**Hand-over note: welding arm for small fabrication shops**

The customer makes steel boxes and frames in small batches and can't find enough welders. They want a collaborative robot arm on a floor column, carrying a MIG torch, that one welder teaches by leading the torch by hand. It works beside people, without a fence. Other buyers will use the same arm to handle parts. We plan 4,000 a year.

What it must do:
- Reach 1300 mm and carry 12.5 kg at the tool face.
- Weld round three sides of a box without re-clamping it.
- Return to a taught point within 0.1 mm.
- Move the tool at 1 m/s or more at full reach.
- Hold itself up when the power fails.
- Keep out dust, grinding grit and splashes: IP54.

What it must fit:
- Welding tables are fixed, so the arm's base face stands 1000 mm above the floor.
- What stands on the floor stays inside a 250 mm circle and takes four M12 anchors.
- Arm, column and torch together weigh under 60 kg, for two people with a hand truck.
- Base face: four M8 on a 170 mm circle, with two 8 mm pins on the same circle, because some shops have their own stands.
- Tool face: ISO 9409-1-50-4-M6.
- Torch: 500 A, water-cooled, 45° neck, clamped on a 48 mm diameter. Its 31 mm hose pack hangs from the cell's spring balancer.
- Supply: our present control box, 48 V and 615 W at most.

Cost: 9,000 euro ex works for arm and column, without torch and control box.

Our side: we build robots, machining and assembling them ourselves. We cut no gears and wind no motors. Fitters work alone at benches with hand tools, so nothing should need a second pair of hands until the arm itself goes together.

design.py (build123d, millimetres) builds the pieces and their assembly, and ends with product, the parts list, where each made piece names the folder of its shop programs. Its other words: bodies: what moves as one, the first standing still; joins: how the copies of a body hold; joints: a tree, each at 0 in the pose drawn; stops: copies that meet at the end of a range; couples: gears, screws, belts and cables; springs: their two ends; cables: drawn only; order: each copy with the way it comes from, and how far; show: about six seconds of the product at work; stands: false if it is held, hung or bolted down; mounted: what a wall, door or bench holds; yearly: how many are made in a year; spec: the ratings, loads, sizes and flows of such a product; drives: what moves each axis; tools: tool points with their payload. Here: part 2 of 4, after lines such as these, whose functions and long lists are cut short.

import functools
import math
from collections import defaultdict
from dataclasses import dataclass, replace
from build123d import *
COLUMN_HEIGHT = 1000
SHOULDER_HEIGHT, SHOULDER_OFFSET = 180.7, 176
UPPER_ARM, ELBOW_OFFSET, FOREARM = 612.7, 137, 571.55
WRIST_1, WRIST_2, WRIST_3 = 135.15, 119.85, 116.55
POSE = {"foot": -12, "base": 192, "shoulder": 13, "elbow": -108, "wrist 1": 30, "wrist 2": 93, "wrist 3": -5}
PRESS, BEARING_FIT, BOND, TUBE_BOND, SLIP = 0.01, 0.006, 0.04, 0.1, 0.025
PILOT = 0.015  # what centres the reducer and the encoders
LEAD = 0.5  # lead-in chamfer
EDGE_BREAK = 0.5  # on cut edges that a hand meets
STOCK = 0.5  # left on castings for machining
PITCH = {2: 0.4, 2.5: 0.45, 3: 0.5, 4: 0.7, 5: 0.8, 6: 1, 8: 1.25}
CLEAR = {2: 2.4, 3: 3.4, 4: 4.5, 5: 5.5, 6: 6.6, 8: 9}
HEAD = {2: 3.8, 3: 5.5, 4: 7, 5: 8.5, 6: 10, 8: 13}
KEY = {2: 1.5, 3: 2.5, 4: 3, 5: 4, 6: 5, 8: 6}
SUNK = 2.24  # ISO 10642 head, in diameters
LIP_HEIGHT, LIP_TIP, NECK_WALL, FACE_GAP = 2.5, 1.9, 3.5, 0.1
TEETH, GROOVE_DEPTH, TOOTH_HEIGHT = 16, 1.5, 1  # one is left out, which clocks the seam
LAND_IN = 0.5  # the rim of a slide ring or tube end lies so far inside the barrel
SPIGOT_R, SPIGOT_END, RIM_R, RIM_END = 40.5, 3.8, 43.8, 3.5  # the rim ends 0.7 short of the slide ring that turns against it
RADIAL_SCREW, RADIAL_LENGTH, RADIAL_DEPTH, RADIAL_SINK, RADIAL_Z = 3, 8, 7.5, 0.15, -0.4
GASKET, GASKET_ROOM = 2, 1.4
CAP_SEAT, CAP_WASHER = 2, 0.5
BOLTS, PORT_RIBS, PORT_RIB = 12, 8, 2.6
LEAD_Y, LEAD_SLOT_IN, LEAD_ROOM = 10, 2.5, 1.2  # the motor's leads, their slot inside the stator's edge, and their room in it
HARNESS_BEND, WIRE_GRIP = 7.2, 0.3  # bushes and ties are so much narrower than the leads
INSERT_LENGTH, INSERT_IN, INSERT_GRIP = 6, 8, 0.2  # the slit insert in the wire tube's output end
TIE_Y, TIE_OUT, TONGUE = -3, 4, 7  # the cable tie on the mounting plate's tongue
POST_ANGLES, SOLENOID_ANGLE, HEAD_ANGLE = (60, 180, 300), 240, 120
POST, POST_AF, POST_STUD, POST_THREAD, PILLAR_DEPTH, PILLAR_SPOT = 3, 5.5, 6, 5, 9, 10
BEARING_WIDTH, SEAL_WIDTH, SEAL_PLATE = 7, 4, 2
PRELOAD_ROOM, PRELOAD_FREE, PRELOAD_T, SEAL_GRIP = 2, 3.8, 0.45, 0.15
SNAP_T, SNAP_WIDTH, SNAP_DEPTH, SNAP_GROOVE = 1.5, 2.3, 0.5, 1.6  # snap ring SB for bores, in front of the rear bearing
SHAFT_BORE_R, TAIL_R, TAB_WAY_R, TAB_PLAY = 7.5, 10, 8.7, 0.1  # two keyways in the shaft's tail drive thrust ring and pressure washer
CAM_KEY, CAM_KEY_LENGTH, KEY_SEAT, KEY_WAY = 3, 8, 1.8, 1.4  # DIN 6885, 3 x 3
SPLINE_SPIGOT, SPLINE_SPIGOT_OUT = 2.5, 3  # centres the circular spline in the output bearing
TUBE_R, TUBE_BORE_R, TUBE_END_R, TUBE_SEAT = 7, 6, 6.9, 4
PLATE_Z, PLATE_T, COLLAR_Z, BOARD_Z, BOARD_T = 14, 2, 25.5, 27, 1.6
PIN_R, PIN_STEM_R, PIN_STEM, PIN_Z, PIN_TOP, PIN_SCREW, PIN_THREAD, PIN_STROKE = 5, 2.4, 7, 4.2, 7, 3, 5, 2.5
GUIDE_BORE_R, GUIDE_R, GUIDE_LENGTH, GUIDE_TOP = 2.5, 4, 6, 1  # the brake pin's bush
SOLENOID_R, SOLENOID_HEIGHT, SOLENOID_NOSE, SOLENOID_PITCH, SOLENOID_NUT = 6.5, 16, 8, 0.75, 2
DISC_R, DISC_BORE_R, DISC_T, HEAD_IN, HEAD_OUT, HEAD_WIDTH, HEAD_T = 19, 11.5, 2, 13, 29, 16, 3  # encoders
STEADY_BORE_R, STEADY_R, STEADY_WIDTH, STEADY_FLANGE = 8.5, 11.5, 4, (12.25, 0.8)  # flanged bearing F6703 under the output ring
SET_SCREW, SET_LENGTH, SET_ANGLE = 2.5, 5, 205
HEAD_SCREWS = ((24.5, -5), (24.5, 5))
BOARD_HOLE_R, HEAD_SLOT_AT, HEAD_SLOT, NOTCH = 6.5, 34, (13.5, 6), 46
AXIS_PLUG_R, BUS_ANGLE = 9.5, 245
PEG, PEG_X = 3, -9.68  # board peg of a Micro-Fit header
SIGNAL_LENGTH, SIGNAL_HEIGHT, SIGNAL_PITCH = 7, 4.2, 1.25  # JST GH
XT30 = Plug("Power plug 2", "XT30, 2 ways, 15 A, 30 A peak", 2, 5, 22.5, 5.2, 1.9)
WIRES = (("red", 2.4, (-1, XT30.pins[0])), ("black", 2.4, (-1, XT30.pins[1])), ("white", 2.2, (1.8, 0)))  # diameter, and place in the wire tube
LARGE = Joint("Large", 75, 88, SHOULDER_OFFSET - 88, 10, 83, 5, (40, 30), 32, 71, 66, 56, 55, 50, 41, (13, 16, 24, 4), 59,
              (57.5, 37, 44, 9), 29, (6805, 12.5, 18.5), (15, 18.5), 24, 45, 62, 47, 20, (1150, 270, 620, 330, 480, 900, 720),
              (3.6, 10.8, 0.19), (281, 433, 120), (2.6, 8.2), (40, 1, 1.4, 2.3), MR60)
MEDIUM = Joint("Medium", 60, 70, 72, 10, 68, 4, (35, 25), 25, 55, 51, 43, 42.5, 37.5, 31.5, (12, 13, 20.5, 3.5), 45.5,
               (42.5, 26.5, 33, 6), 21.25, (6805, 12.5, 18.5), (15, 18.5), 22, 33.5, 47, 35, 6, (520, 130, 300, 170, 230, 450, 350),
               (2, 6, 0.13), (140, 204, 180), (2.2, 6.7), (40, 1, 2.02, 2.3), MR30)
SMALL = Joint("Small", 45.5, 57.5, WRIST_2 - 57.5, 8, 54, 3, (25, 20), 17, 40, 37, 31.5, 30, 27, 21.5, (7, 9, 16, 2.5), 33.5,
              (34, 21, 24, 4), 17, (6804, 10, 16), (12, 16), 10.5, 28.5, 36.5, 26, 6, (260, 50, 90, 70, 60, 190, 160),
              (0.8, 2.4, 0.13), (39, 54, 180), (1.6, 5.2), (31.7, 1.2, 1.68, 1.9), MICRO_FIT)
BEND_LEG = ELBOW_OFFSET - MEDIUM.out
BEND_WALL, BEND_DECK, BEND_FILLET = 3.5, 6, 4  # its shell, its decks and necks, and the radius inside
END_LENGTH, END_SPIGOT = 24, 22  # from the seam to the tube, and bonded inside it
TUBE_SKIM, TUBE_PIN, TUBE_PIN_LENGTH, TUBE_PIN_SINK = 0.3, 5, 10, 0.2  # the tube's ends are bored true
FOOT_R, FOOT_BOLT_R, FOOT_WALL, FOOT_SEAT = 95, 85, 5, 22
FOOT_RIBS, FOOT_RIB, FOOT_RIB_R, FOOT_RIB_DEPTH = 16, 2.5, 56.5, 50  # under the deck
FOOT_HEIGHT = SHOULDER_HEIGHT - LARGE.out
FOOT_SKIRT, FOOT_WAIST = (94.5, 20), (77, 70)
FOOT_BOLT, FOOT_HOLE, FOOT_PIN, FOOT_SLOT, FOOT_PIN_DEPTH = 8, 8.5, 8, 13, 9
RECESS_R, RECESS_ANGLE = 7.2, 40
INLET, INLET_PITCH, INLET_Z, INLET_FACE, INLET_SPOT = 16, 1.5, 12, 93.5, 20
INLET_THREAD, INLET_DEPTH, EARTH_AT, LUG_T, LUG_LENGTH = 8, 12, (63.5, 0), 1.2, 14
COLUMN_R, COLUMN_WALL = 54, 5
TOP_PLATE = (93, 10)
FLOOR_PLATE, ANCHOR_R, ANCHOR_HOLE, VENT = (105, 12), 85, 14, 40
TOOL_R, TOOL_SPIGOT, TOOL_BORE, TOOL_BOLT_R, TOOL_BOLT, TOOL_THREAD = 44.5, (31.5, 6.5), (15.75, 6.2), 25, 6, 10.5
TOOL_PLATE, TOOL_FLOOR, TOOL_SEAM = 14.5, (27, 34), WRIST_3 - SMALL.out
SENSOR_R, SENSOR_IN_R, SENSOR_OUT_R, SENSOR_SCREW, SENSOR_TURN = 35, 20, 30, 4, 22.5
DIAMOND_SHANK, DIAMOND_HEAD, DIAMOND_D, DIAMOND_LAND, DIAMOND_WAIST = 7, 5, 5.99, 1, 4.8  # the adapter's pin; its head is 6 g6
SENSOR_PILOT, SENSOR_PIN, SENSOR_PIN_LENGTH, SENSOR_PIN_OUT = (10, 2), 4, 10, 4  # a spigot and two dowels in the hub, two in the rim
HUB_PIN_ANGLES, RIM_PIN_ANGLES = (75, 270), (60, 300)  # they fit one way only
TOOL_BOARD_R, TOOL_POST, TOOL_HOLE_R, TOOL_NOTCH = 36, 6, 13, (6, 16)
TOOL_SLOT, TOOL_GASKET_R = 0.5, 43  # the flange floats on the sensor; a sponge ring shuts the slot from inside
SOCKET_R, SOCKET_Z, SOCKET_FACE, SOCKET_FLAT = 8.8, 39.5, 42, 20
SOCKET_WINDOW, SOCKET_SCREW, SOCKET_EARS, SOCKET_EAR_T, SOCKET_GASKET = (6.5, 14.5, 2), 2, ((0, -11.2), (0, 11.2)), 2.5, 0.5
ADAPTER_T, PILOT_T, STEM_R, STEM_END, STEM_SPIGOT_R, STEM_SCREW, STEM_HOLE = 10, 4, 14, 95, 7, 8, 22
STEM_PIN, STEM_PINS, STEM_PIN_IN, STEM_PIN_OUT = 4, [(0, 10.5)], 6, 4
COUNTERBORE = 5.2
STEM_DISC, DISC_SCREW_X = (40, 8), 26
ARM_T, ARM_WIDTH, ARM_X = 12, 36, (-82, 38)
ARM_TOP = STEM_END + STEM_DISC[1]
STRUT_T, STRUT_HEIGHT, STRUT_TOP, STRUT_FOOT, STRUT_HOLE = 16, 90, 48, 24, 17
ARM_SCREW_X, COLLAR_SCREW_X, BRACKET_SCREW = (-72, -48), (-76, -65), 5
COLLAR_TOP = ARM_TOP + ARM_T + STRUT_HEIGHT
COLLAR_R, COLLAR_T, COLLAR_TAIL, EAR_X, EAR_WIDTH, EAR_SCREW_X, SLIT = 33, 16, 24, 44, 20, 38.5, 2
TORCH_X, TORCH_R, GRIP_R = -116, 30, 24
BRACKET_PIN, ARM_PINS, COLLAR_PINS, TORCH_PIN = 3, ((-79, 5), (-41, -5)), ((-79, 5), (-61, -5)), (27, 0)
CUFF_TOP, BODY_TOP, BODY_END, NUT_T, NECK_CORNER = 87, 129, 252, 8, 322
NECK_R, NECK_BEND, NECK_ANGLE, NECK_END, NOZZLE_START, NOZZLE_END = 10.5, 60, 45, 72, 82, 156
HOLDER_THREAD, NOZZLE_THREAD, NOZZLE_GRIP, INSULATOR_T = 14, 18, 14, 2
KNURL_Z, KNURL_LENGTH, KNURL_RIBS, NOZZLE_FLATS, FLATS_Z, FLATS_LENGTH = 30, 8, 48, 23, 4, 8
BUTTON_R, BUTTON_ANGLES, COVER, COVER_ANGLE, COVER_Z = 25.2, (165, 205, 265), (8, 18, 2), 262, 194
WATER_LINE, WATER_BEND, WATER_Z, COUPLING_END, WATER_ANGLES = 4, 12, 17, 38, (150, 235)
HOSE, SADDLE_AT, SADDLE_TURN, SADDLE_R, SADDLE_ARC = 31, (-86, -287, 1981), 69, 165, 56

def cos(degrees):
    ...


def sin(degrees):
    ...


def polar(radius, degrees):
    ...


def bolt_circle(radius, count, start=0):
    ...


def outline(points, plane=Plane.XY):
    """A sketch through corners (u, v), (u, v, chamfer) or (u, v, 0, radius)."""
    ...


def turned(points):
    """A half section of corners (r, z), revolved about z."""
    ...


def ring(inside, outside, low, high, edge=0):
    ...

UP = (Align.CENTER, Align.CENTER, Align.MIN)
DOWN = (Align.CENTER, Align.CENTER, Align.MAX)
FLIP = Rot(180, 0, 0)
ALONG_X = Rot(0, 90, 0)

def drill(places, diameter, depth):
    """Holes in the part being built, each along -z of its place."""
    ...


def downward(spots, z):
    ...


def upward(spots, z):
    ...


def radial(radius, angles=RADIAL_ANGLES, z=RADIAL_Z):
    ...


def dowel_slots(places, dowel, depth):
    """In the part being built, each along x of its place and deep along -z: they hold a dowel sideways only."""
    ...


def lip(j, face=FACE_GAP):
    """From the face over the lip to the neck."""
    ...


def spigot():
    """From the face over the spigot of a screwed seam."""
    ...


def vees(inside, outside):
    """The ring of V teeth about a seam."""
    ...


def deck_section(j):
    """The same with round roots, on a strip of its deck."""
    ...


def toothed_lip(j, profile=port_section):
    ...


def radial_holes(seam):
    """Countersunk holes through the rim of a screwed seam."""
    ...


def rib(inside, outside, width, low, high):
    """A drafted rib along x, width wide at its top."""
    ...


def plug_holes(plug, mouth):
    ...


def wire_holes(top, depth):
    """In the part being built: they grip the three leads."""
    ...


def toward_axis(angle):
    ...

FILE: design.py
def plug_places(j):
    """The mouth of each plug on a drive board; its wires leave along +x."""
    solenoid, bus_y = Pos(*polar(j.pin_r, SOLENOID_ANGLE)), LEAD_Y - j.plug.width / 2 - 8
    return {"motor": Pos(j.lead_x - j.lead[1], LEAD_Y), "port bus": Pos(j.flat - 2, bus_y), "port": Pos(j.flat - 2, bus_y - 12.2),
            "axis": toward_axis(180), "axis bus": toward_axis(BUS_ANGLE),
            "encoders": Rot(0, 0, HEAD_ANGLE) * Pos(HEAD_OUT - 0.5, 0), "brake": solenoid * Rot(0, 0, -15) * Pos(SOLENOID_R + 5, 0) * Rot(0, 0, 180)}


# Tubes and elbow bend

def make_tube(tube, length):
    radius, wall = tube
    return turned(ring(radius - wall, radius, 0, length))


def arm_tube_section(tube, length):
    (radius, wall), depth = tube, END_SPIGOT + 1
    bore, seat = radius - wall, radius - wall + TUBE_SKIM
    return [(seat, 0, 0.3), (radius, 0), (radius, length), (seat, length, 0.3), (seat, length - depth), (bore, length - depth - 1), (bore, depth + 1), (seat, depth)]


def tube_pin_places(tube, length, angles):
    return [spot for z in (END_SPIGOT / 2, length - END_SPIGOT / 2) for spot in radial(tube[0], angles, z)]


def make_arm_tube(tube, length, angles):
    with BuildPart() as arm_tube:
        revolve(outline(arm_tube_section(tube, length), Plane.XZ), Axis.Z)
        drill(tube_pin_places(tube, length, angles), TUBE_PIN + 2 * PILOT, tube[1] + 1)
    return arm_tube.part


def end_pin_places(tube, angles):
    return radial(tube[0] - tube[1] + TUBE_SKIM - TUBE_BOND, angles, END_LENGTH + END_SPIGOT / 2)


def tube_end_section(j, tube):
    """From the seam, flaring from the band to the tube, with a spigot that is bonded and pinned into it."""
    radius, wall = tube
    plug, end = radius - wall + TUBE_SKIM - TUBE_BOND, END_LENGTH + END_SPIGOT
    bore, edge = radius - wall - 3, j.r - LAND_IN
    mouth = j.neck_r - 4.5 if j.clamped else SPIGOT_R - RADIAL_DEPTH + 1
    flare = [(edge, j.gap), (edge, j.gap + 2), (radius, j.gap + 10, 0, 12), (radius, END_LENGTH)]
    seam = [*lip(j), (j.neck_r, j.gap)] if j.clamped else [*spigot(), (SPIGOT_R - SLIP, j.gap)]
    inside = [(bore, j.gap + 8), (mouth, j.gap + 1)] if mouth > bore else [(bore, j.gap + 12), (mouth, j.gap + 5)]
    return [(mouth, j.face), *seam, *flare, (plug, END_LENGTH), (plug, end, 1), (bore, end, LEAD), *inside]


def make_tube_end(j, tube, angles):
    with BuildPart() as end:
        revolve(outline(tube_end_section(j, tube), Plane.XZ), Axis.Z)
        drill(end_pin_places(tube, angles), TUBE_PIN - 2 * PRESS, TUBE_PIN)
        if j.clamped:
            add(vees(j.neck_r - 7, j.neck_r + 4), mode=Mode.SUBTRACT)
        else:
            drill(radial(SPIGOT_R), RADIAL_SCREW, RADIAL_DEPTH)
    return end.part


BEND_BORE_R = MEDIUM.neck_r - BEND_DECK
BEND_SEAMS = (Pos(0, 0, BEND_LEG), Pos(BEND_LEG, 0, 0) * ALONG_X)


def bend_body(radius):
    corner = BEND_LEG - MEDIUM.gap
    with BuildPart() as body:
        with BuildSketch(Plane.XY.offset(corner)):
            Circle(radius)
        revolve(axis=Axis((corner, 0, corner), (0, -1, 0)), revolution_arc=90)
    return body.part


def bend_room(bore, past):
    """The hollow of the bend, with a neck that runs past each seam."""
    shoulder = BEND_LEG - MEDIUM.gap - BEND_DECK
    with BuildPart() as room:
        add(bend_body(MEDIUM.r - 0.5 - BEND_WALL))
        split(bisect_by=Plane.XY.offset(shoulder), keep=Keep.BOTTOM)
        split(bisect_by=Plane.YZ.offset(shoulder), keep=Keep.BOTTOM)
        fillet(room.faces().filter_by(GeomType.PLANE).edges(), BEND_FILLET)
        add([seam * turned(ring(0, bore, shoulder - BEND_LEG - 1, past)) for seam in BEND_SEAMS])
    return room.part


def bend_mouth():
    """The turned bore from the tops of the teeth inward: it narrows below the heads of the output screws."""
    mouth = MEDIUM.neck_r - NECK_WALL
    return [(mouth, TOOTH_HEIGHT), (mouth, -LEAD), (BEND_BORE_R, BEND_BORE_R - mouth - LEAD), (BEND_BORE_R, -MEDIUM.gap - BEND_DECK)]


def make_elbow_bend():
    _, *collar = bend_mouth()
    with BuildPart() as bend:
        add(bend_body(MEDIUM.r - 0.5))
        add(bend_room(BEND_BORE_R, 0), mode=Mode.SUBTRACT)
        add([seam * toothed_lip(MEDIUM, deck_section) for seam in BEND_SEAMS])
        add([seam * turned([*collar, (collar[0][0], collar[-1][1])]) for seam in BEND_SEAMS])
    return bend.part


# Foot and column

FOOT_BOLTS, FOOT_PINS = bolt_circle(FOOT_BOLT_R, 4, 45), bolt_circle(FOOT_BOLT_R, 2, 90)
FOOT_TOP = FOOT_HEIGHT - LARGE.gap


def recess(radius, low, high, lean):
    """A V with a round root about each foot bolt; it moves in by lean at its top."""
    with BuildPart() as body:
        apex, far = FOOT_BOLT_R - radius / sin(RECESS_ANGLE), FOOT_R + 8
        half = (far - apex) * sin(RECESS_ANGLE) / cos(RECESS_ANGLE)
        way = Vector(-lean, 0, high - low)
        extrude(outline([(apex, 0, 0, radius), (far, -half), (far, half)], Plane.XY.offset(low)), way.length, dir=way.normalized())
    return [Rot(0, 0, 45 + 90 * k) * body.part for k in range(4)]


def foot_skin(stock=0.0):
    with BuildPart() as skin:
        add(turned([(0, -stock), (FOOT_R, -stock), (*FOOT_SKIRT, 0, 25), (*FOOT_WAIST, 0, 90), (LARGE.r, FOOT_TOP), (0, FOOT_TOP)]))
        add(recess(RECESS_R, FOOT_SEAT, FOOT_HEIGHT, 1.3), mode=Mode.SUBTRACT)
    return skin.part


def foot_room():
    """Open below, with ribs from the neck to the skirt, and a pad for each bolt and pin and for the socket."""
    deck, bore = FOOT_TOP - FOOT_WALL, LARGE.neck_r - NECK_WALL - STOCK
    with BuildPart() as room:
        add(turned([(0, -2), (FOOT_R - FOOT_WALL, -2), (FOOT_SKIRT[0] - FOOT_WALL, FOOT_SKIRT[1], 0, 20), (FOOT_WAIST[0] - FOOT_WALL, FOOT_WAIST[1] - 1, 0, 50),
                    (LARGE.r - FOOT_WALL, deck, 0, 3), (bore, deck, 0, 2), (bore - 0.3, FOOT_HEIGHT + 3), (0, FOOT_HEIGHT + 3)]))
        add(recess(RECESS_R + 2.5, -3, FOOT_HEIGHT, 2.5), mode=Mode.SUBTRACT)
        add([Rot(0, 0, angle) * FLIP * rib(FOOT_BOLT_R - size / 2 - 2, FOOT_R, 13, -FOOT_WAIST[1], 3) for angle, size in ((90, FOOT_PIN), (270, FOOT_SLOT))], mode=Mode.SUBTRACT)
        add(FLIP * rib(INLET_FACE - INLET_THREAD + 0.3, FOOT_R, INLET + 4, -FOOT_WAIST[1], 3), mode=Mode.SUBTRACT)
        web = FLIP * rib(FOOT_RIB_R, FOOT_R, FOOT_RIB, -deck - 2, FOOT_RIB_DEPTH - deck)
        add([Rot(0, 0, 360 * (k + 0.5) / FOOT_RIBS) * web for k in range(FOOT_RIBS)], mode=Mode.SUBTRACT)
        beside = [polar(FOOT_BOLT_R + 3.5, 45 + 90 * k + side) for k in range(4) for side in (-6, 6)]
        above_pins = (([(0, FOOT_BOLT_R - 1.4)], 2.5, 38), ([(0, 3.3 - FOOT_BOLT_R)], 3.1, 40))
        for spots, radius, depth in ((FOOT_BOLTS, 3.8, FOOT_SEAT - 2), (beside, 2.9, FOOT_SEAT - FOOT_WALL), (FOOT_PINS, 3.6, 31), *above_pins):
            with Locations(*downward(spots, -2)):
                Cone(radius, radius - 0.7, depth + 2, align=UP)
    return room.part


def make_foot():
    with BuildPart() as foot:
        add(foot_skin())
        add(foot_room(), mode=Mode.SUBTRACT)
        sole, *_, deck = foot.faces().filter_by(Plane.XY).sort_by()
        chamfer(sole.outer_wire().edges() + deck.outer_wire().edges(), EDGE_BREAK)
        drill([Pos(0, 0, FOOT_TOP)], 2 * (LARGE.neck_r - NECK_WALL), FOOT_WALL + 1)
        add(Pos(0, 0, FOOT_HEIGHT) * toothed_lip(LARGE, deck_section))
        drill(downward(FOOT_BOLTS, FOOT_SEAT), FOOT_HOLE, FOOT_SEAT)
        drill(upward(FOOT_PINS[:1], 0), FOOT_PIN + 0.02, FOOT_PIN_DEPTH)
        with BuildSketch():
            with Locations(FOOT_PINS[1]):
                SlotOverall(FOOT_SLOT, FOOT_PIN + 0.02, rotation=90)
        extrude(amount=FOOT_PIN_DEPTH, mode=Mode.SUBTRACT)
        drill([Pos(FOOT_R, 0, INLET_Z) * ALONG_X], INLET_SPOT, FOOT_R - INLET_FACE)
        drill([Pos(FOOT_R, 0, INLET_Z) * ALONG_X], INLET, INLET_DEPTH)
        drill(upward([EARTH_AT], FOOT_TOP - FOOT_WALL), POST, FOOT_WALL)
    return foot.part


COLUMN_LENGTH = COLUMN_HEIGHT - TOP_PLATE[1] - FLOOR_PLATE[1]
ANCHORS = bolt_circle(ANCHOR_R, 4, 45)


def make_column():
    return make_tube((COLUMN_R, COLUMN_WALL), COLUMN_LENGTH)


def make_top_plate():
    radius, thickness = TOP_PLATE
    with BuildPart() as plate:
        Cylinder(radius, thickness, align=UP)
        chamfer(plate.faces().sort_by()[-1].edges(), EDGE_BREAK)
        drill(downward(FOOT_BOLTS, thickness), FOOT_BOLT, thickness)
        drill(downward(FOOT_PINS, thickness), FOOT_PIN - 2 * PRESS, thickness)
        chamfer(plate.faces().sort_by()[0].edges(), EDGE_BREAK)
    return plate.part


def make_floor_plate():
    radius, thickness = FLOOR_PLATE
    with BuildPart() as plate:
        Cylinder(radius, thickness, align=UP)
        drill(downward(ANCHORS, thickness), ANCHOR_HOLE, thickness)
        chamfer(plate.faces().sort_by()[-1].edges(), EDGE_BREAK)
        drill([Pos(0, 0, thickness)], VENT, thickness)
    return plate.part


# Tool flange

TOOL_BOLTS, TOOL_PIN = bolt_circle(TOOL_BOLT_R, 4, 45), [(-TOOL_BOLT_R, 0)]
SENSOR_IN, SENSOR_OUT, TOOL_POSTS = bolt_circle(SENSOR_IN_R, 4, SENSOR_TURN), bolt_circle(SENSOR_OUT_R, 6, 30), bolt_circle(SENSOR_OUT_R, 3)
HUB_PINS, RIM_PINS = [polar(SENSOR_IN_R, angle) for angle in HUB_PIN_ANGLES], [polar(SENSOR_OUT_R + 0.5, angle) for angle in RIM_PIN_ANGLES]
SOCKET_SEAT = Rot(0, 0, 180) * Pos(SOCKET_FACE, 0, SOCKET_Z) * ALONG_X  # x points to the tool
TOOL_PLUGS = {name: Pos(0, 0, BOARD_T) * mouth for name, mouth in
              (("axis", toward_axis(60)), ("axis bus", toward_axis(330)), ("sensor", toward_axis(240)), ("socket", Pos(-23, 0) * Rot(0, 0, 180)))}


def tool_housing_section():
    (under, floor), skirt = TOOL_FLOOR, TOOL_PLATE + TOOL_SLOT
    shoulder, end = TOOL_SEAM - SMALL.gap, TOOL_SEAM + RIM_END
    return [(TOOL_HOLE_R, under), (SENSOR_R + SLIP, under), (SENSOR_R + SLIP, under - 2), (SPIGOT_R, under - 4), (SPIGOT_R, TOOL_PLATE + GASKET_ROOM),
            (TOOL_GASKET_R, TOOL_PLATE + GASKET_ROOM), (TOOL_GASKET_R, skirt), (TOOL_R, skirt, LEAD), (TOOL_R, shoulder),
            (RIM_R, shoulder), (RIM_R, end), (SPIGOT_R, end, LEAD), (SPIGOT_R, shoulder), (SPIGOT_R - 2, shoulder), (SPIGOT_R - 2, floor), (TOOL_HOLE_R, floor)]


def make_tool_housing():
    under, floor = TOOL_FLOOR
    with BuildPart() as housing:
        revolve(outline(tool_housing_section(), Plane.XZ), Axis.Z)
        add(radial_holes(Pos(0, 0, TOOL_SEAM)), mode=Mode.SUBTRACT)
        drill(downward(SENSOR_OUT, floor), CLEAR[SENSOR_SCREW], floor - under)
        drill(downward(TOOL_POSTS, floor), POST, floor - under)
        drill(downward(RIM_PINS, floor), SENSOR_PIN - 2 * PRESS, floor - under)
        with Locations(SOCKET_SEAT):
            Box(SOCKET_FLAT, TOOL_R, TOOL_R, align=UP, mode=Mode.SUBTRACT)
        with BuildSketch(SOCKET_SEAT):
            RectangleRounded(*SOCKET_WINDOW)
        extrude(amount=-8, mode=Mode.SUBTRACT)
        drill([SOCKET_SEAT * ear for ear in downward(SOCKET_EARS, 0)], SOCKET_SCREW, 8)
    return housing.part


def tool_flange_section():
    (pilot, step), (bore, depth), (centre, high) = TOOL_SPIGOT, TOOL_BORE, SENSOR_PILOT
    return [(0, depth), (bore, depth), (bore, 0, LEAD), (pilot, 0, LEAD), (pilot, step), (TOOL_R, step, 2), (TOOL_R, TOOL_PLATE, LEAD),
            (centre - PILOT, TOOL_PLATE), (centre - PILOT, TOOL_PLATE + high, LEAD), (0, TOOL_PLATE + high)]


def make_tool_flange():
    with BuildPart() as flange:
        revolve(outline(tool_flange_section(), Plane.XZ), Axis.Z)
        drill(upward(TOOL_BOLTS, 0), TOOL_BOLT, TOOL_THREAD)
        drill(upward(TOOL_PIN, 0), TOOL_BOLT, TOOL_BORE[1])
        drill(downward(SENSOR_IN, TOOL_PLATE), SENSOR_SCREW, TOOL_THREAD)
        drill(downward(HUB_PINS, TOOL_PLATE), SENSOR_PIN - 2 * PRESS, SENSOR_PIN_LENGTH - SENSOR_PIN_OUT + LEAD)
    return flange.part


def make_tool_gasket():
    return turned(ring(SPIGOT_R - 0.7, TOOL_GASKET_R - 0.1, 0, GASKET))


def make_tool_board():
    """All plugs are on top: the sensor's lead comes up through the middle, the socket's through a notch."""
    depth, width = TOOL_NOTCH
    with BuildPart() as board:
        with BuildSketch():
            Circle(TOOL_BOARD_R)
            Circle(BOARD_HOLE_R, mode=Mode.SUBTRACT)
            with Locations((-TOOL_BOARD_R, 0)):
                RectangleRounded(2 * depth, width, 2, mode=Mode.SUBTRACT)
        extrude(amount=BOARD_T)
        drill(downward(TOOL_POSTS, BOARD_T), 3.2, BOARD_T)
        plug_holes(XT30, TOOL_PLUGS["axis"])
    return board.part


# Torch bracket

def adapter_section():
    hole, head, socket = CLEAR[STEM_SCREW] / 2, SUNK * STEM_SCREW / 2, PILOT_T + 0.5 - ADAPTER_T
    pilot = TOOL_BORE[0] - SLIP
    return [(hole, socket), (STEM_SPIGOT_R, socket), (STEM_SPIGOT_R, -ADAPTER_T, LEAD), (TOOL_SPIGOT[0], -ADAPTER_T, 1), (TOOL_SPIGOT[0], 0, LEAD),
            (pilot, 0), (pilot, PILOT_T, LEAD), (head, PILOT_T), (hole, PILOT_T + hole - head)]


def make_adapter():
    with BuildPart() as adapter:
        revolve(outline(adapter_section(), Plane.XZ), Axis.Z)
        drill(downward(TOOL_BOLTS, 0), CLEAR[TOOL_BOLT], ADAPTER_T)
        drill(upward(TOOL_BOLTS, -ADAPTER_T), HEAD[TOOL_BOLT] + 0.5, COUNTERBORE)
        drill(downward(TOOL_PIN, 0), TOOL_BOLT - 2 * PRESS, ADAPTER_T)
        drill(upward(STEM_PINS, -ADAPTER_T), STEM_PIN + 2 * SLIP, STEM_PIN_OUT + 1)
    return adapter.part


def stem_section():
    fit, top, end = STEM_SPIGOT_R - SLIP, PILOT_T - ADAPTER_T, 0.5 - ARM_TOP
    return [(0, end), (fit, end, LEAD), (fit, -STEM_END), (STEM_R, -STEM_END), (STEM_R, -ADAPTER_T), (fit, -ADAPTER_T), (fit, top, LEAD), (0, top)]


STEM_PIN_HOLES = downward(STEM_PINS, -ADAPTER_T) + upward(STEM_PINS, -STEM_END)


def make_stem():
    section = stem_section()
    with BuildPart() as stem:
        revolve(outline(section, Plane.XZ), Axis.Z)
        drill([Pos(0, 0, section[-1][1]), Pos(0, 0, section[0][1]) * FLIP], STEM_SCREW, STEM_HOLE)
        drill(STEM_PIN_HOLES, STEM_PIN - 2 * PRESS, STEM_PIN_IN + 1)
    return stem.part


def stem_disc_section():
    return ring(STEM_SPIGOT_R, STEM_DISC[0], -ARM_TOP, -STEM_END, 0.8)


def make_stem_disc():
    with BuildPart() as disc:
        revolve(outline(stem_disc_section(), Plane.XZ), Axis.Z)
        drill(downward(bolt_circle(DISC_SCREW_X, 2), -STEM_END), BRACKET_SCREW, STEM_DISC[1])
        drill(downward(STEM_PINS, -STEM_END), STEM_PIN + 2 * SLIP, STEM_DISC[1])
    return disc.part


def make_bracket_arm():
    back, front = ARM_X
    half = ARM_WIDTH / 2
    with BuildPart() as arm:
        extrude(outline([(back, -half, 0, 3), (front, -half, 0, 10), (front, half, 0, 10), (back, half, 0, 3)]), ARM_T)
        drill([Pos(0, 0, ARM_T)], CLEAR[STEM_SCREW], ARM_T)
        drill(downward([*bolt_circle(DISC_SCREW_X, 2), *[(x, 0) for x in ARM_SCREW_X]], ARM_T), CLEAR[BRACKET_SCREW], ARM_T)
        drill(downward([(x, 0) for x in ARM_SCREW_X], ARM_T), HEAD[BRACKET_SCREW] + 1, COUNTERBORE)
        drill(upward(ARM_PINS, 0), BRACKET_PIN + 2 * PILOT, STEM_PIN_OUT + 1)
    return arm.part


STRUT_HOLES = [*[Pos(x, 0, STRUT_T / 2) * Rot(90, 0, 0) for x in COLLAR_SCREW_X], *[Pos(x, STRUT_HEIGHT, STRUT_T / 2) * Rot(-90, 0, 0) for x in ARM_SCREW_X]]
STRUT_PINS = [*[Pos(x, 0, STRUT_T / 2 - y) * Rot(90, 0, 0) for x, y in COLLAR_PINS], *[Pos(x, STRUT_HEIGHT, STRUT_T / 2 - y) * Rot(-90, 0, 0) for x, y in ARM_PINS]]
COLLAR_PIN_HOLES = downward([(x - TORCH_X, y) for x, y in COLLAR_PINS], COLLAR_T)


def make_bracket_strut():
    back = ARM_X[0]
    with BuildPart() as strut:
        extrude(outline([(back, 0), (back + STRUT_FOOT, 0), (back + STRUT_FOOT, STRUT_HEIGHT / 4, 0, 60), (back + STRUT_TOP, STRUT_HEIGHT), (back, STRUT_HEIGHT)]), STRUT_T)
        drill(STRUT_HOLES, BRACKET_SCREW, STRUT_HOLE)
        drill(STRUT_PINS, BRACKET_PIN - 2 * PRESS, STEM_PIN_IN + 1)
    return strut.part


def collar_blank():
    with BuildSketch() as blank:
        Circle(COLLAR_R)
        Rectangle(ARM_X[0] + STRUT_FOOT - TORCH_X, COLLAR_TAIL, align=(Align.MIN, Align.CENTER))
        Rectangle(EAR_X, EAR_WIDTH, align=(Align.MAX, Align.CENTER))
        roots = [v for v in blank.vertices() if abs(math.hypot(v.X, v.Y) - COLLAR_R) < 0.01]
        fillet(roots, 4.2)
    return blank.sketch


def make_torch_collar():
    with BuildPart() as collar:
        extrude(collar_blank(), COLLAR_T)
        drill([Pos(0, 0, COLLAR_T)], 2 * GRIP_R, COLLAR_T)
        Box(EAR_X, SLIT, COLLAR_T, align=(Align.MAX, Align.CENTER, Align.MIN), mode=Mode.SUBTRACT)
        drill(downward([(x - TORCH_X, 0) for x in COLLAR_SCREW_X], COLLAR_T), CLEAR[BRACKET_SCREW], COLLAR_T)
        drill([Pos(-EAR_SCREW_X, 0, COLLAR_T / 2) * Rot(90, 0, 0)], CLEAR[BRACKET_SCREW], EAR_WIDTH)
        drill([Pos(-EAR_SCREW_X, 0, COLLAR_T / 2) * Rot(-90, 0, 0)], BRACKET_SCREW, EAR_WIDTH)
        drill(COLLAR_PIN_HOLES, BRACKET_PIN + 2 * PILOT, STEM_PIN_OUT + 1)
        drill(downward([TORCH_PIN], COLLAR_T), BRACKET_PIN - 2 * PRESS, STEM_PIN_IN + 1)
    return collar.part


# Bought parts, without their teeth, balls and windings

def make_screw(standard, d, length):
    shank = [(0, -length), (d / 2, -length, 0.12 * d)]
    head, top = {"ISO4762": ([(d / 2, 0), (HEAD[d] / 2, 0), (HEAD[d] / 2, d, 0.1 * d)], d),
                 "ISO7380": ([(d / 2, 0), (0.95 * d, 0), (0.95 * d, 0.1 * d), (0.75 * d, 0.38 * d), (0.45 * d, 0.55 * d)], 0.55 * d),
                 "ISO10642": ([(d / 2, (1 - SUNK) * d / 2), (SUNK * d / 2, 0)], 0)}[standard]
    with BuildPart() as screw:
        revolve(outline([*shank, *head, (0, top)], Plane.XZ), Axis.Z)
        with BuildSketch(Plane.XY.offset(top)):
            RegularPolygon(KEY[d] / 2 if standard == "ISO4762" else d / 3, 6, major_radius=False)
        extrude(amount=-0.4 * d, mode=Mode.SUBTRACT)
    return screw.part


def make_set_screw():
    with BuildPart() as screw:
        add(turned(ring(0, SET_SCREW / 2, -SET_LENGTH, 0, 0.3)))
        with BuildSketch():
            RegularPolygon(0.65, 6, major_radius=False)
        extrude(amount=-1.5, mode=Mode.SUBTRACT)
    return screw.part


def make_dowel(d, length):
    return turned(ring(0, d / 2, 0, length, 0.1 * d))


def make_diamond_pin():
    """For the 6 H7 hole of ISO 9409-1: its two lands bear along y and set the angle, and along x it leaves the centring to the pilot."""
    shank, head, top, land = TOOL_BOLT / 2, DIAMOND_D / 2, DIAMOND_SHANK + DIAMOND_HEAD, DIAMOND_LAND / 2
    with BuildPart() as pin:
        add(turned([(0, 0), (shank, 0, LEAD), (shank, DIAMOND_SHANK), (head, DIAMOND_SHANK), (head, top, LEAD), (0, top)]))
        with BuildSketch(Plane.XY.offset(DIAMOND_SHANK)):
            Circle(TOOL_BOLT)
            Polygon((DIAMOND_WAIST / 2, 0), (land, shank), (-land, shank), (-DIAMOND_WAIST / 2, 0), (-land, -shank), (land, -shank), align=None, mode=Mode.SUBTRACT)
        extrude(amount=DIAMOND_HEAD, mode=Mode.SUBTRACT)
    return pin.part


def make_post(length):
    with BuildPart() as post:
        with BuildSketch():
            RegularPolygon(POST_AF / 2, 6, major_radius=False)
        extrude(amount=length)
        Cylinder(POST / 2, POST_STUD, align=DOWN)
        drill([Pos(0, 0, length)], POST, POST_THREAD)
    return post.part


def make_stator(j):
    (radius, bore, _, winding), (low, high) = j.stator, j.iron
    return turned([(bore, low), (bore + 1, low), (bore + 1, low - winding, 0, 2), (radius - 1.4, low - winding, 0, 2), (radius - 1.4, low), (radius, low),
                   (radius, high), (radius - 1.4, high), (radius - 1.4, high + winding), (bore + 1, high + winding, 0, 2), (bore + 1, high), (bore, high)])


def make_rotor(j):
    return turned(ring(j.hub_r, j.stator[1] - 0.5, *j.iron, LEAD))


def make_ball_bearing(j, inner):
    _, bore, outside = j.bearing
    return turned(ring(bore, bore + 1.9, 0, BEARING_WIDTH, 0.3) if inner else ring(bore + 1.95, outside, 0, BEARING_WIDTH, 0.3))


def make_encoder_bearing(inner):
    (flange, lip_t), race = STEADY_FLANGE, STEADY_BORE_R + 1.2
    if inner:
        return turned(ring(STEADY_BORE_R, race, -STEADY_WIDTH, 0, 0.2))
    return turned([(race + 0.05, -STEADY_WIDTH, 0.2), (STEADY_R, -STEADY_WIDTH, 0.3), (STEADY_R, -lip_t), (flange, -lip_t), (flange, 0), (race + 0.05, 0, 0.2)])


def make_snap_ring(j):
    outside = j.bearing[2] + SNAP_DEPTH
    with BuildPart() as snap:
        add(turned(ring(outside - SNAP_WIDTH, outside, 0, SNAP_T)))
        Box(2 * outside, 7, SNAP_T, align=(Align.MIN, Align.CENTER, Align.MIN), mode=Mode.SUBTRACT)
    return snap.part


def o_ring_r(j):
    return j.tooth_r + 1.75


def make_circular_spline(j):
    low, groove, pilot, top = j.flange_top, o_ring_r(j), j.tooth_r + SPLINE_SPIGOT_OUT, j.spline_top + SPLINE_SPIGOT
    with BuildPart() as spline:
        revolve(outline([(j.tooth_r, low), (groove - 1, low), (groove - 1, low + 1.15), (groove + 1, low + 1.15), (groove + 1, low),
                         (j.spline_r, low, LEAD), (j.spline_r, j.spline_top), (pilot, j.spline_top), (pilot, top, LEAD), (j.tooth_r + 1, top),
                         (j.tooth_r + 1, j.spline_top), (j.tooth_r, j.spline_top)], Plane.XZ), Axis.Z)
        drill(downward(bolt_circle(j.output_r, BOLTS), j.spline_top), CLEAR[j.thread], j.stack[1])
    return spline.part


def make_flexspline(j):
    teeth, bore, start = j.tooth_r - 0.05, j.tooth_r - 1, j.cam[0] - 0.5
    with BuildPart() as hat:
        revolve(outline([(bore, start), (teeth, start), (teeth, j.spline_top), (bore + 0.5, j.spline_top + 2), (bore + 0.5, j.brim_top - 1.4), (j.roller_r + 1, j.brim_top - 1.4),
                         (j.roller_r + 1, j.brim), (j.gear_r, j.brim), (j.gear_r, j.brim_top), (j.roller_r + 1, j.brim_top), (j.roller_r + 1, j.brim_top - 0.8),
                         (bore, j.brim_top - 0.8)], Plane.XZ), Axis.Z)
        drill(downward(bolt_circle(j.bolt_r, BOLTS), j.brim_top), CLEAR[j.thread], j.stack[3])
    return hat.part


def make_wave_generator(j):
    bore, outside, (low, high) = j.cam_r, j.tooth_r - 1.05, j.cam
    balls = (0.8 * outside, 0.94 * outside)
    with BuildPart() as cam:
        add(Rot(0, 0, 180) * turned([(bore, j.flange_top), (bore + 0.8, j.flange_top), (bore + 3, low), (balls[0], low), (balls[0], low + 1.5), (balls[1], low + 1.5),
                                     (balls[1], low), (outside, low), (outside, high, LEAD), (balls[1], high), (balls[1], high - 1.5), (balls[0], high - 1.5),
                                     (balls[0], high), (bore, high, LEAD)]))
        with Locations((0, 0, j.flange_top)):
            Box(bore + KEY_WAY, CAM_KEY, high - j.flange_top, align=(Align.MIN, Align.CENTER, Align.MIN), mode=Mode.SUBTRACT)
    return cam.part


def make_cam_key():
    with BuildPart() as key:
        with BuildSketch():
            SlotOverall(CAM_KEY_LENGTH, CAM_KEY)
        extrude(amount=CAM_KEY)
    return key.part

def make_preload_spring(j):
    """Three waves, drawn a tenth into the shoulder and into the bearing that they press on. The room scatters from 1.6 to 2.65: 122 to 64 N."""
    wave = (PRELOAD_ROOM - PRELOAD_T) / 2 + 0.1
    rims = [Edge.make_spline([Vector(*polar(j.bearing[2] - inset, 15 * k), wave * (1 + cos(45 * k)) - 0.1) for k in range(24)], periodic=True) for inset in (0.3, 2.8)]
    return Solid.extrude(Face.make_surface_from_curves(*rims), (0, 0, PRELOAD_T))


def raceway(j, radius):
    middle, roller = (j.spline_top + j.brim) / 2, j.stack[2] / 7
    return [(radius, middle - roller), (radius + roller, middle), (radius, middle + roller)]


def make_roller_outer(j):
    bore, low = j.roller_r + 0.05, j.spline_top + 1
    with BuildPart() as outer:
        revolve(outline([(bore, low), (j.gear_r, low, LEAD), (j.gear_r, j.brim), (bore, j.brim), *raceway(j, bore)[::-1]], Plane.XZ), Axis.Z)
        drill(downward(bolt_circle(j.bolt_r, BOLTS), j.brim), CLEAR[j.thread], j.stack[2])
    return outer.part


def make_roller_inner(j):
    bore, pilot, floor = j.tooth_r + 1, j.tooth_r + SPLINE_SPIGOT_OUT, j.spline_top + SPLINE_SPIGOT + LEAD
    with BuildPart() as inner:
        revolve(outline([(bore, floor), (pilot, floor), (pilot, j.spline_top, 0.3), (j.roller_r, j.spline_top), *raceway(j, j.roller_r),
                         (j.roller_r, j.brim - 1), (bore, j.brim - 1)], Plane.XZ), Axis.Z)
        drill(upward(bolt_circle(j.output_r, BOLTS), j.spline_top), j.thread, 2 * j.thread)
    return inner.part


def make_o_ring(j):
    with BuildPart() as cord:
        Torus(o_ring_r(j), 0.75)
    return cord.part


def make_lip_seal(shaft_r, bore_r, width):
    land, outside = shaft_r - SEAL_GRIP, bore_r + SEAL_GRIP
    return turned([(land, 0.5), (land + 0.9, 0.5), (land + 1.5, width - 1), (outside - 1.1, width - 1), (outside - 1.1, 0), (outside, 0), (outside, width, LEAD),
                   (land + 0.8, width), (land, 1.2)])


def make_clutch_spring(j):
    """A disc spring at its fitted height."""
    diameter, thickness, fitted, _ = j.clutch
    return turned([(diameter / 2, -0.04), (diameter / 2, thickness), (TAIL_R + 0.2, fitted), (TAIL_R + 0.2, fitted - thickness)])


def make_sealing_washer():
    return turned(ring(POST / 2, POST, 0, CAP_WASHER))


def make_earth_lug():
    with BuildPart() as lug:
        with BuildSketch():
            Circle(POST)
            Rectangle(LUG_LENGTH, 3.6, align=(Align.MAX, Align.CENTER))
            Circle(1.6, mode=Mode.SUBTRACT)
        extrude(amount=LUG_T)
        with Locations(Pos(-LUG_LENGTH, 0, 2.1) * ALONG_X):
            Cylinder(2, 6, align=UP)
    return lug.part


def make_wire_insert():
    """Slit to each hole, so that it goes over the finished harness; the wire tube squeezes it shut."""
    with BuildPart() as insert:
        add(turned(ring(0, TUBE_BORE_R + INSERT_GRIP, 0, INSERT_LENGTH, 0.8)))
        wire_holes(INSERT_LENGTH, INSERT_LENGTH)
        with Locations(*[Pos(x, y) * Rot(0, 0, math.degrees(math.atan2(y, x))) for *_, (x, y) in WIRES]):
            Box(TUBE_R, 0.1, INSERT_LENGTH, align=(Align.MIN, Align.CENTER, Align.MIN), mode=Mode.SUBTRACT)
    return insert.part


def make_cable_tie():
    """Drawn tight round the three leads; its clip bites on the edge of the mounting plate."""
    d = WIRES[0][1] - WIRE_GRIP
    with BuildPart() as tie:
        with BuildSketch():
            SlotCenterToCenter(XT30.pitch, d + 2, rotation=90)
            with Locations((-0.5, -XT30.pitch - 1)):
                Rectangle(4, 4)
            SlotCenterToCenter(XT30.pitch, d, rotation=90, mode=Mode.SUBTRACT)
        extrude(amount=1.25, both=True)
        with Locations((-d / 2 - 0.5, 0)):
            Box(TIE_OUT + 4, TONGUE, PLATE_T + 2.4, align=(Align.MAX, Align.CENTER, Align.CENTER))
        with Locations((-TIE_OUT, 0)):
            Box(TIE_OUT + 4, TONGUE, PLATE_T, align=(Align.MAX, Align.CENTER, Align.CENTER), mode=Mode.SUBTRACT)
    return tie.part


def make_encoder_disc():
    return turned(ring(DISC_BORE_R, DISC_R, 0, DISC_T))


def make_read_head(hole):
    with BuildPart() as head:
        with Locations((HEAD_IN, 0)):
            Box(HEAD_OUT - HEAD_IN, HEAD_WIDTH, HEAD_T, align=(Align.MIN, Align.CENTER, Align.MIN))
        fillet(head.edges().filter_by(Axis.Z), 1.5)
        drill(downward(HEAD_SCREWS, HEAD_T), hole, HEAD_T)
    return head.part


def make_brake_bush():
    return turned(ring(GUIDE_BORE_R, GUIDE_R, -GUIDE_LENGTH, 0, 0.3))


def make_grommet(hole_r, wall):
    bore, rim = hole_r - 1, hole_r + 1
    return turned([(bore, -0.8, 0.4), (rim, -0.8), (rim, 0), (hole_r, 0), (hole_r, wall), (rim, wall), (rim, wall + 0.8), (bore, wall + 0.8, 0.4)])


def make_solenoid():
    nose, bore, pole, end = SOLENOID_NOSE / 2, 2.3, SOLENOID_HEIGHT - 6, -PLATE_T - SOLENOID_NUT
    return turned([(bore, end), (nose, end, 0.3), (nose, 0), (SOLENOID_R, 0), (SOLENOID_R, SOLENOID_HEIGHT, LEAD), (1.05, SOLENOID_HEIGHT), (1.05, pole), (bore, pole)])


def make_solenoid_nut():
    with BuildPart() as nut:
        with BuildSketch():
            RegularPolygon(5.5, 6, major_radius=False, rotation=30)
            Circle(SOLENOID_NOSE / 2, mode=Mode.SUBTRACT)
        extrude(amount=SOLENOID_NUT)
    return nut.part


def make_plunger():
    """Drawn pulled in; its release button meets the case when the pin has dropped."""
    start, pole, button = PIN_TOP - PLATE_Z - PLATE_T, SOLENOID_HEIGHT - 6, SOLENOID_HEIGHT + PIN_STROKE
    return turned([(0, start + 6), (1.5, start + 6), (1.5, start), (2.25, start), (2.25, pole), (1, pole), (1, button), (2.5, button),
                   (2.5, button + 1.5, 0.3), (0, button + 1.5)])


SPRING_R, SPRING_WIRE, SPRING_FREE, SPRING_FITTED = 3, 0.4, 9.5, PLATE_Z - SOLENOID_NUT - PIN_TOP


def make_brake_spring():
    return turned(ring(SPRING_R - SPRING_WIRE, SPRING_R, 0, SPRING_FITTED))


def make_plug(ways, pitch, length, height):
    """A keyed side-entry header with its latched plug; the mouth is at x = 0."""
    with BuildPart() as plug:
        Box(0.6 * length, ways * pitch + 3, height, align=(Align.MIN, Align.CENTER, Align.MIN))
        with Locations((0, 0, 0.3)):
            Box(length, ways * pitch + 0.2, height - 0.6, align=(Align.MIN, Align.CENTER, Align.MIN))
        with Locations((0.35 * length, 0, height - 0.5)):
            Box(0.55 * length, 2.5, 1.2, align=(Align.MIN, Align.CENTER, Align.MIN))
    with BuildPart() as placed:
        with Locations((-length, 0)):
            add(plug.part)
    return placed.part


def make_power_plug(kind):
    with BuildPart() as plug:
        add(make_plug(kind.ways, kind.pitch, kind.length, kind.height))
        if not kind.hole:
            with Locations((PEG_X, 0)):
                Cylinder(PEG / 2 - 0.1, BOARD_T, align=DOWN)
    return plug.part


def make_signal_plug(ways):
    return make_plug(ways, SIGNAL_PITCH, SIGNAL_LENGTH, SIGNAL_HEIGHT)


def make_base_socket():
    with BuildPart() as socket:
        revolve(outline([(0, -INLET_DEPTH), (6.5, -INLET_DEPTH, LEAD), (6.5, -INLET_THREAD), (INLET / 2, -INLET_THREAD, 1), (INLET / 2, 0),
                         (9.5, 0), (9.5, 3.5, 0.8), (6.5, 3.5), (6.5, -2), (0, -2)], Plane.XZ), Axis.Z)
        drill(downward([(0, 0), *bolt_circle(4, 2)], -2), 2, 6)
        drill(downward([polar(4.2, angle) for angle in (65, 115, 245, 295)], -2), 1, 6)
    return socket.part


def socket_flange():
    with BuildSketch() as flange:
        Circle(SOCKET_R)
        SlotCenterPoint((0, 0), SOCKET_EARS[1], 6)
    return flange.sketch


def make_tool_socket():
    """An angled M8 socket on a two-hole flange; its spigot keys into the window, so that the mouth looks toward the tool."""
    high, wide, corner = SOCKET_WINDOW
    with BuildPart() as socket:
        extrude(socket_flange(), SOCKET_EAR_T)
        revolve(outline([(0, SOCKET_EAR_T), (SOCKET_R, SOCKET_EAR_T), (8, 12, 0, 2), (0, 12)], Plane.XZ), Axis.Z)
        with BuildSketch():
            RectangleRounded(high - 0.2, wide - 0.2, corner)
        extrude(amount=-3)
        with Locations(Pos(0, 0, 7.2) * ALONG_X):
            Cylinder(4.5, 20, align=UP)
        drill([Pos(20, 0, 7.2) * ALONG_X * Pos(x, y) for x, y in [(0, 0), *bolt_circle(2.2, 7)]], 0.8, 4)
        drill(downward(SOCKET_EARS, SOCKET_EAR_T), CLEAR[SOCKET_SCREW], SOCKET_EAR_T)
    return socket.part


def make_socket_gasket():
    """Drawn free: it is squeezed by a sixth."""
    with BuildPart() as gasket:
        with BuildSketch():
            add(socket_flange())
            RectangleRounded(*SOCKET_WINDOW, mode=Mode.SUBTRACT)
            with Locations(*SOCKET_EARS):
                Circle(SOCKET_SCREW / 2 + 0.1, mode=Mode.SUBTRACT)
        extrude(amount=1.2 * SOCKET_GASKET)
    return gasket.part


def make_force_sensor():
    """A hub on the tool flange and a rim under the housing's floor, joined by a gauged diaphragm. Spigot and seat centre it; the dowels only drive it, in radial slots."""
    low, high, hub, (centre, deep) = TOOL_PLATE, TOOL_FLOOR[0], SENSOR_IN_R + 4.5, SENSOR_PILOT
    with BuildPart() as sensor:
        revolve(outline([(0, low + deep + LEAD), (centre, low + deep + LEAD), (centre, low, LEAD), (hub, low), (hub, low + 3), (hub + 2, low + 3), (hub + 2, low + 1),
                         (SENSOR_R, low + 1), (SENSOR_R, high, LEAD), (hub + 2, high), (hub + 2, low + 6), (0, low + 6)], Plane.XZ), Axis.Z)
        drill(upward(SENSOR_IN, low), CLEAR[SENSOR_SCREW], 6)
        drill(downward(SENSOR_OUT, high), SENSOR_SCREW, 10)
        for spots, angles, z, side in ((HUB_PINS, HUB_PIN_ANGLES, low, FLIP), (RIM_PINS, RIM_PIN_ANGLES, high, Pos())):
            dowel_slots([spot * Rot(0, 0, angle) * side for spot, angle in zip(downward(spots, z), angles)], SENSOR_PIN, SENSOR_PIN_OUT + LEAD)
    return sensor.part


def make_torch_body():
    cuff = [(r, -CUFF_TOP - 8 * k - z) for k in range(4) for r, z in ((18.5 + 0.5 * k, 0), (18.5 + 0.5 * k, 6), (17.5 + 0.5 * k, 7))]
    with BuildPart() as body:
        add(turned([(0, -CUFF_TOP), *cuff, (21, 8 - BODY_TOP), (21, -BODY_TOP), (TORCH_R, -BODY_TOP, 0, 1.5), (TORCH_R, -COLLAR_TOP, LEAD), (GRIP_R, -COLLAR_TOP),
                    (GRIP_R, -BODY_END, 1), (9, -BODY_END), (9, 18 - BODY_END), (0, 18 - BODY_END)]))
        with BuildSketch(*radial(TORCH_R + 0.6, [COVER_ANGLE], -COVER_Z)):
            RectangleRounded(*COVER)
        extrude(amount=-3)
        drill(upward([TORCH_PIN], -COLLAR_TOP), BRACKET_PIN + 2 * PILOT, STEM_PIN_OUT + 1)
    return body.part


def make_teach_button():
    return turned([(0, 0), (3.8, 0), (3.8, 3), (2.8, 3), (2.8, 6, 0, 1), (0, 6)])


def make_neck_nut():
    return turned([(NECK_R, 0), (GRIP_R, 0, 1), (GRIP_R, -NUT_T, 2), (15, -NUT_T), (15, -NUT_T - 2), (NECK_R, -NUT_T - 2)])


NOZZLE = Pos(0, 0, -NECK_CORNER) * Rot(0, 180 - NECK_ANGLE, 0)  # z runs from the neck's corner toward the arc
WATER_PORTS = radial(0, WATER_ANGLES, -BODY_END - WATER_Z)


def make_torch_neck():
    with BuildPart() as neck:
        with BuildLine():
            FilletPolyline((0, 0, -BODY_END), (0, 0, -NECK_CORNER), (NOZZLE * Pos(0, 0, NECK_END)).position, radius=NECK_BEND)
        with BuildSketch(Plane.XY.offset(-BODY_END)):
            Circle(NECK_R)
        sweep()
        with Locations((0, 0, -BODY_END)):
            Cylinder(9, 16, align=UP)
        with Locations(*WATER_PORTS):
            Cylinder(4, 18, align=UP)
    return neck.part


def make_water_coupling():
    return turned([(0, 18), (6.5, 18, 1), (6.5, 32), (5, 32), (5, 35), (6, 35), (6, COUPLING_END, LEAD), (2.5, COUPLING_END), (2.5, 30), (0, 30)])


def make_tip_holder():
    with BuildPart() as holder:
        with BuildSketch(Plane.XY.offset(NECK_END)):
            RegularPolygon(11.5, 6, major_radius=False)
        extrude(amount=NOZZLE_START - INSULATOR_T - NECK_END)
        add(turned([(0, NECK_END), (HOLDER_THREAD / 2, NECK_END), (HOLDER_THREAD / 2, NOZZLE_START + NOZZLE_GRIP), (6.5, NOZZLE_START + 18), (6.5, NOZZLE_END - 26), (0, NOZZLE_END - 26)]))
        drill([Pos(0, 0, NOZZLE_END - 26)], 8, 9)
    return holder.part


def make_nozzle_insulator():
    """Keeps the gas nozzle off the live tip holder."""
    start, end = NOZZLE_START - INSULATOR_T, NOZZLE_START + NOZZLE_GRIP
    return turned([(HOLDER_THREAD / 2, start), (12, start), (12, NOZZLE_START), (NOZZLE_THREAD / 2, NOZZLE_START), (NOZZLE_THREAD / 2, end, LEAD), (HOLDER_THREAD / 2, end)])


def make_contact_tip():
    return turned([(0.7, NOZZLE_END - 33), (4, NOZZLE_END - 33, LEAD), (4, NOZZLE_END - 26), (5, NOZZLE_END - 26), (5, NOZZLE_END - 12), (2.5, NOZZLE_END - 2), (0.7, NOZZLE_END - 2)])


def make_gas_nozzle():
    grooves = [(r, NOZZLE_START + at + z) for at in (16, 38) for r, z in ((12.5, 0), (11.7, 0.5), (11.7, 3), (12.5, 3.5))]
    with BuildPart() as nozzle:
        add(turned([(9, NOZZLE_START), (12.5, NOZZLE_START, 1), *grooves, (12.5, NOZZLE_END - 24), (8.5, NOZZLE_END), (7, NOZZLE_END), (9, NOZZLE_END - 24)]))
        with BuildSketch(Plane.XY.offset(NOZZLE_START + KNURL_Z)):
            with PolarLocations(12.5, KNURL_RIBS, 180 / KNURL_RIBS):
                Rectangle(0.6, 0.6, rotation=45)
        extrude(amount=KNURL_LENGTH + 1, mode=Mode.SUBTRACT)
        with Locations(*radial(NOZZLE_FLATS / 2, (0, 180), NOZZLE_START + FLATS_Z + FLATS_LENGTH / 2)):
            Box(FLATS_LENGTH, NOZZLE_FLATS, 2, align=UP, mode=Mode.SUBTRACT)
    return nozzle.part


def make_hose_saddle():
    """A curved trough with a lug under each end, a riveted yoke over the hose and an eye for the balancer's hook."""
    bed, axis = HOSE / 2 + 1, Axis((0, 0, -SADDLE_R), (0, 1, 0))
    with BuildPart() as saddle:
        with BuildSketch(Plane.YZ.offset(0)) as section:
            Circle(bed + 4)
            Circle(bed, mode=Mode.SUBTRACT)
            Rectangle(3 * bed, 2 * bed, align=(Align.CENTER, Align.MIN), mode=Mode.SUBTRACT)
        revolve(section.sketch.rotate(axis, -SADDLE_ARC / 2), axis, SADDLE_ARC)
        hoop = ALONG_X * turned(ring(bed + 1, bed + 6, -9, 9, 1))
        add(hoop)
        add([side * turned([(0, -2), (5, -2), (5, 2, 1), (2, 2), (2, 0.5), (0, 0.5)]) for side in radial(bed + 6, (90, 270), 0)])
        lug = Pos(0, 0, -bed - 7) * Rot(90, 0, 0) * turned(ring(2.5, 6.5, -9, 9))
        add([lug.rotate(axis, angle) for angle in (3 - SADDLE_ARC / 2, SADDLE_ARC / 2 - 3)])
        extrude(outline([(-42, bed + 0.5), (42, bed + 0.5), (42, bed + 5), (13, bed + 14), (9, bed + 34, 0, 6), (-9, bed + 34, 0, 6), (-13, bed + 14), (-42, bed + 5)], Plane.XZ), 7, both=True)
        drill([Pos(0, -7, bed + 25) * Rot(90, 0, 0)], 9, 14)
    return saddle.part


# Where the modules stand
FOOT = Pos(0, 0, COLUMN_HEIGHT) * Rot(0, 0, POSE["foot"])
BASE = FOOT * Pos(0, 0, SHOULDER_HEIGHT) * Rot(0, 0, POSE["base"])
SHOULDER = BASE * Pos(SHOULDER_OFFSET, 0, 0) * ALONG_X * Rot(0, 0, 180 + POSE["shoulder"])
ELBOW = SHOULDER * Pos(UPPER_ARM, 0, 0) * Rot(0, 0, 180)
BEND = SHOULDER * Pos(UPPER_ARM, 0, -ELBOW_OFFSET) * Rot(0, 0, POSE["elbow"])
WRIST_A = BEND * Pos(FOREARM, 0, 0) * Rot(0, 180, 0)
WRIST_B = WRIST_A * Pos(0, 0, -WRIST_1) * Rot(0, 0, POSE["wrist 1"]) * Rot(0, -90, 0) * FLIP
WRIST_C = WRIST_B * Pos(0, 0, -WRIST_2) * Rot(0, 0, POSE["wrist 2"]) * Rot(0, -90, 0)
TOOL = WRIST_C * Pos(0, 0, -WRIST_3) * Rot(0, 0, POSE["wrist 3"])
TORCH = TOOL * Pos(TORCH_X, 0, 0)
SADDLE = Pos(*SADDLE_AT) * Rot(0, 0, SADDLE_TURN)

GREY, BLUE, BRIGHT, COLUMN_GREY = "#aaa7a2 paint", "#9cc4ec plastic", "aluminium", "#6c7274 paint"
BAR, CASTING, STEEL, ALLOY = "aluminium 6061-T6", "aluminium A380", "mild steel S235", "alloy steel 42CrMo4"
X, Y, Z = Vector(1, 0, 0), Vector(0, 1, 0), Vector(0, 0, 1)
pieces, places = {}, defaultdict(list)
bodies = {name: [] for name in ("column", "base", "upper arm", "forearm", "wrist 1", "wrist 2", "tool")}
joins, joints, couples, drives, stops, springs, cables, order = [], [], [], [], [], [], [], []


def at(frame, x=0, y=0, z=0):
    return list((frame * Pos(x, y, z)).position)


def way(frame, direction):
    return list(((frame * Pos(Vector(direction))).position - frame.position).normalized())


def made(name, material, finish, **more):
    pieces[name] = {"folder": name.lower().replace(" ", "_"), "material": material, "finish": finish, **more}
    return name


def bought(name, sold_as, material=None, finish=None, grams=None, **more):
    known = {"material": material, "finish": finish, "grams": grams}
    pieces[name] = {"bought": sold_as, **{word: value for word, value in known.items() if value}, **more}
    return name


def thread(male, d, start, end, pitch=None, spots=((0, 0),)):
    return [{"male": male, "d": d, "pitch": pitch or PITCH[d], "from": [x, y, start], "to": [x, y, end]} for x, y in spots]


def place(piece, body, *where):
    """Copies of a piece on a body; gives their names."""
    names = [f"{piece}-{len(places[piece]) + k + 1}" for k in range(len(where))]
    places[piece] += where
    bodies.setdefault(body, []).extend(names)
    return names


def screws(d, length, body, frame, where, standard="ISO4762"):
    kind = {"ISO4762": "Cap screw", "ISO7380": "Button screw", "ISO10642": "Countersunk screw"}[standard]
    return place(bought(f"{kind} M{d}x{length}", f"{standard} M{d}x{length}", finish="zinc steel"), body, *[frame * spot for spot in where])


def posts(length, body, frame, where):
    threads = thread(True, POST, 0, -POST_STUD) + thread(False, POST, length, length - POST_THREAD)
    post = bought(f"Hex post {length}", f"hexagon spacer M3 x {length} male-female", "steel", "zinc steel", round(0.2 * length, 1), threads=threads)
    return place(post, body, *[frame * spot for spot in where])


def power_plugs(kind, body, *where):
    colour = "yellow plastic" if kind.hole else "white plastic"
    return place(bought(kind.name, f"keyed header and plug {kind.series}", "PA6", colour, round(kind.width * kind.length * kind.height / 300)), body, *where)


def dowels(d, length, body, *where):
    return place(bought(f"Dowel {d}x{length}", f"ISO2338 {d}x{length}"), body, *where)


def signal_plugs(ways, body, *where):
    return place(bought(f"Signal plug {ways}", f"keyed header and plug JST GH, {ways} ways, 1 A", "PA6", "white plastic", 0.5), body, *where)


def join(how, first, second):
    joins.extend([a, b, how] for a in first for b in second)


def put(names, frame, direction, travel):
    return {"put": names, "from": way(frame, direction), "travel": travel}


def group(name, first, steps, frame, direction, travel):
    return [{"group": name, "steps": [{"put": first}, *steps]}, put([f"@{name}"], frame, direction, travel)]


def route(body, frame, *stations):
    return [[body, at(frame, *point), way(frame, direction)] for point, direction in stations]


def backward(through):
    return [[body, point, [-v for v in direction]] for body, point, direction in through[::-1]]


def cable(d, colour, through):
    cables.append({"d": d, "finish": f"{colour} rubber", "through": through})
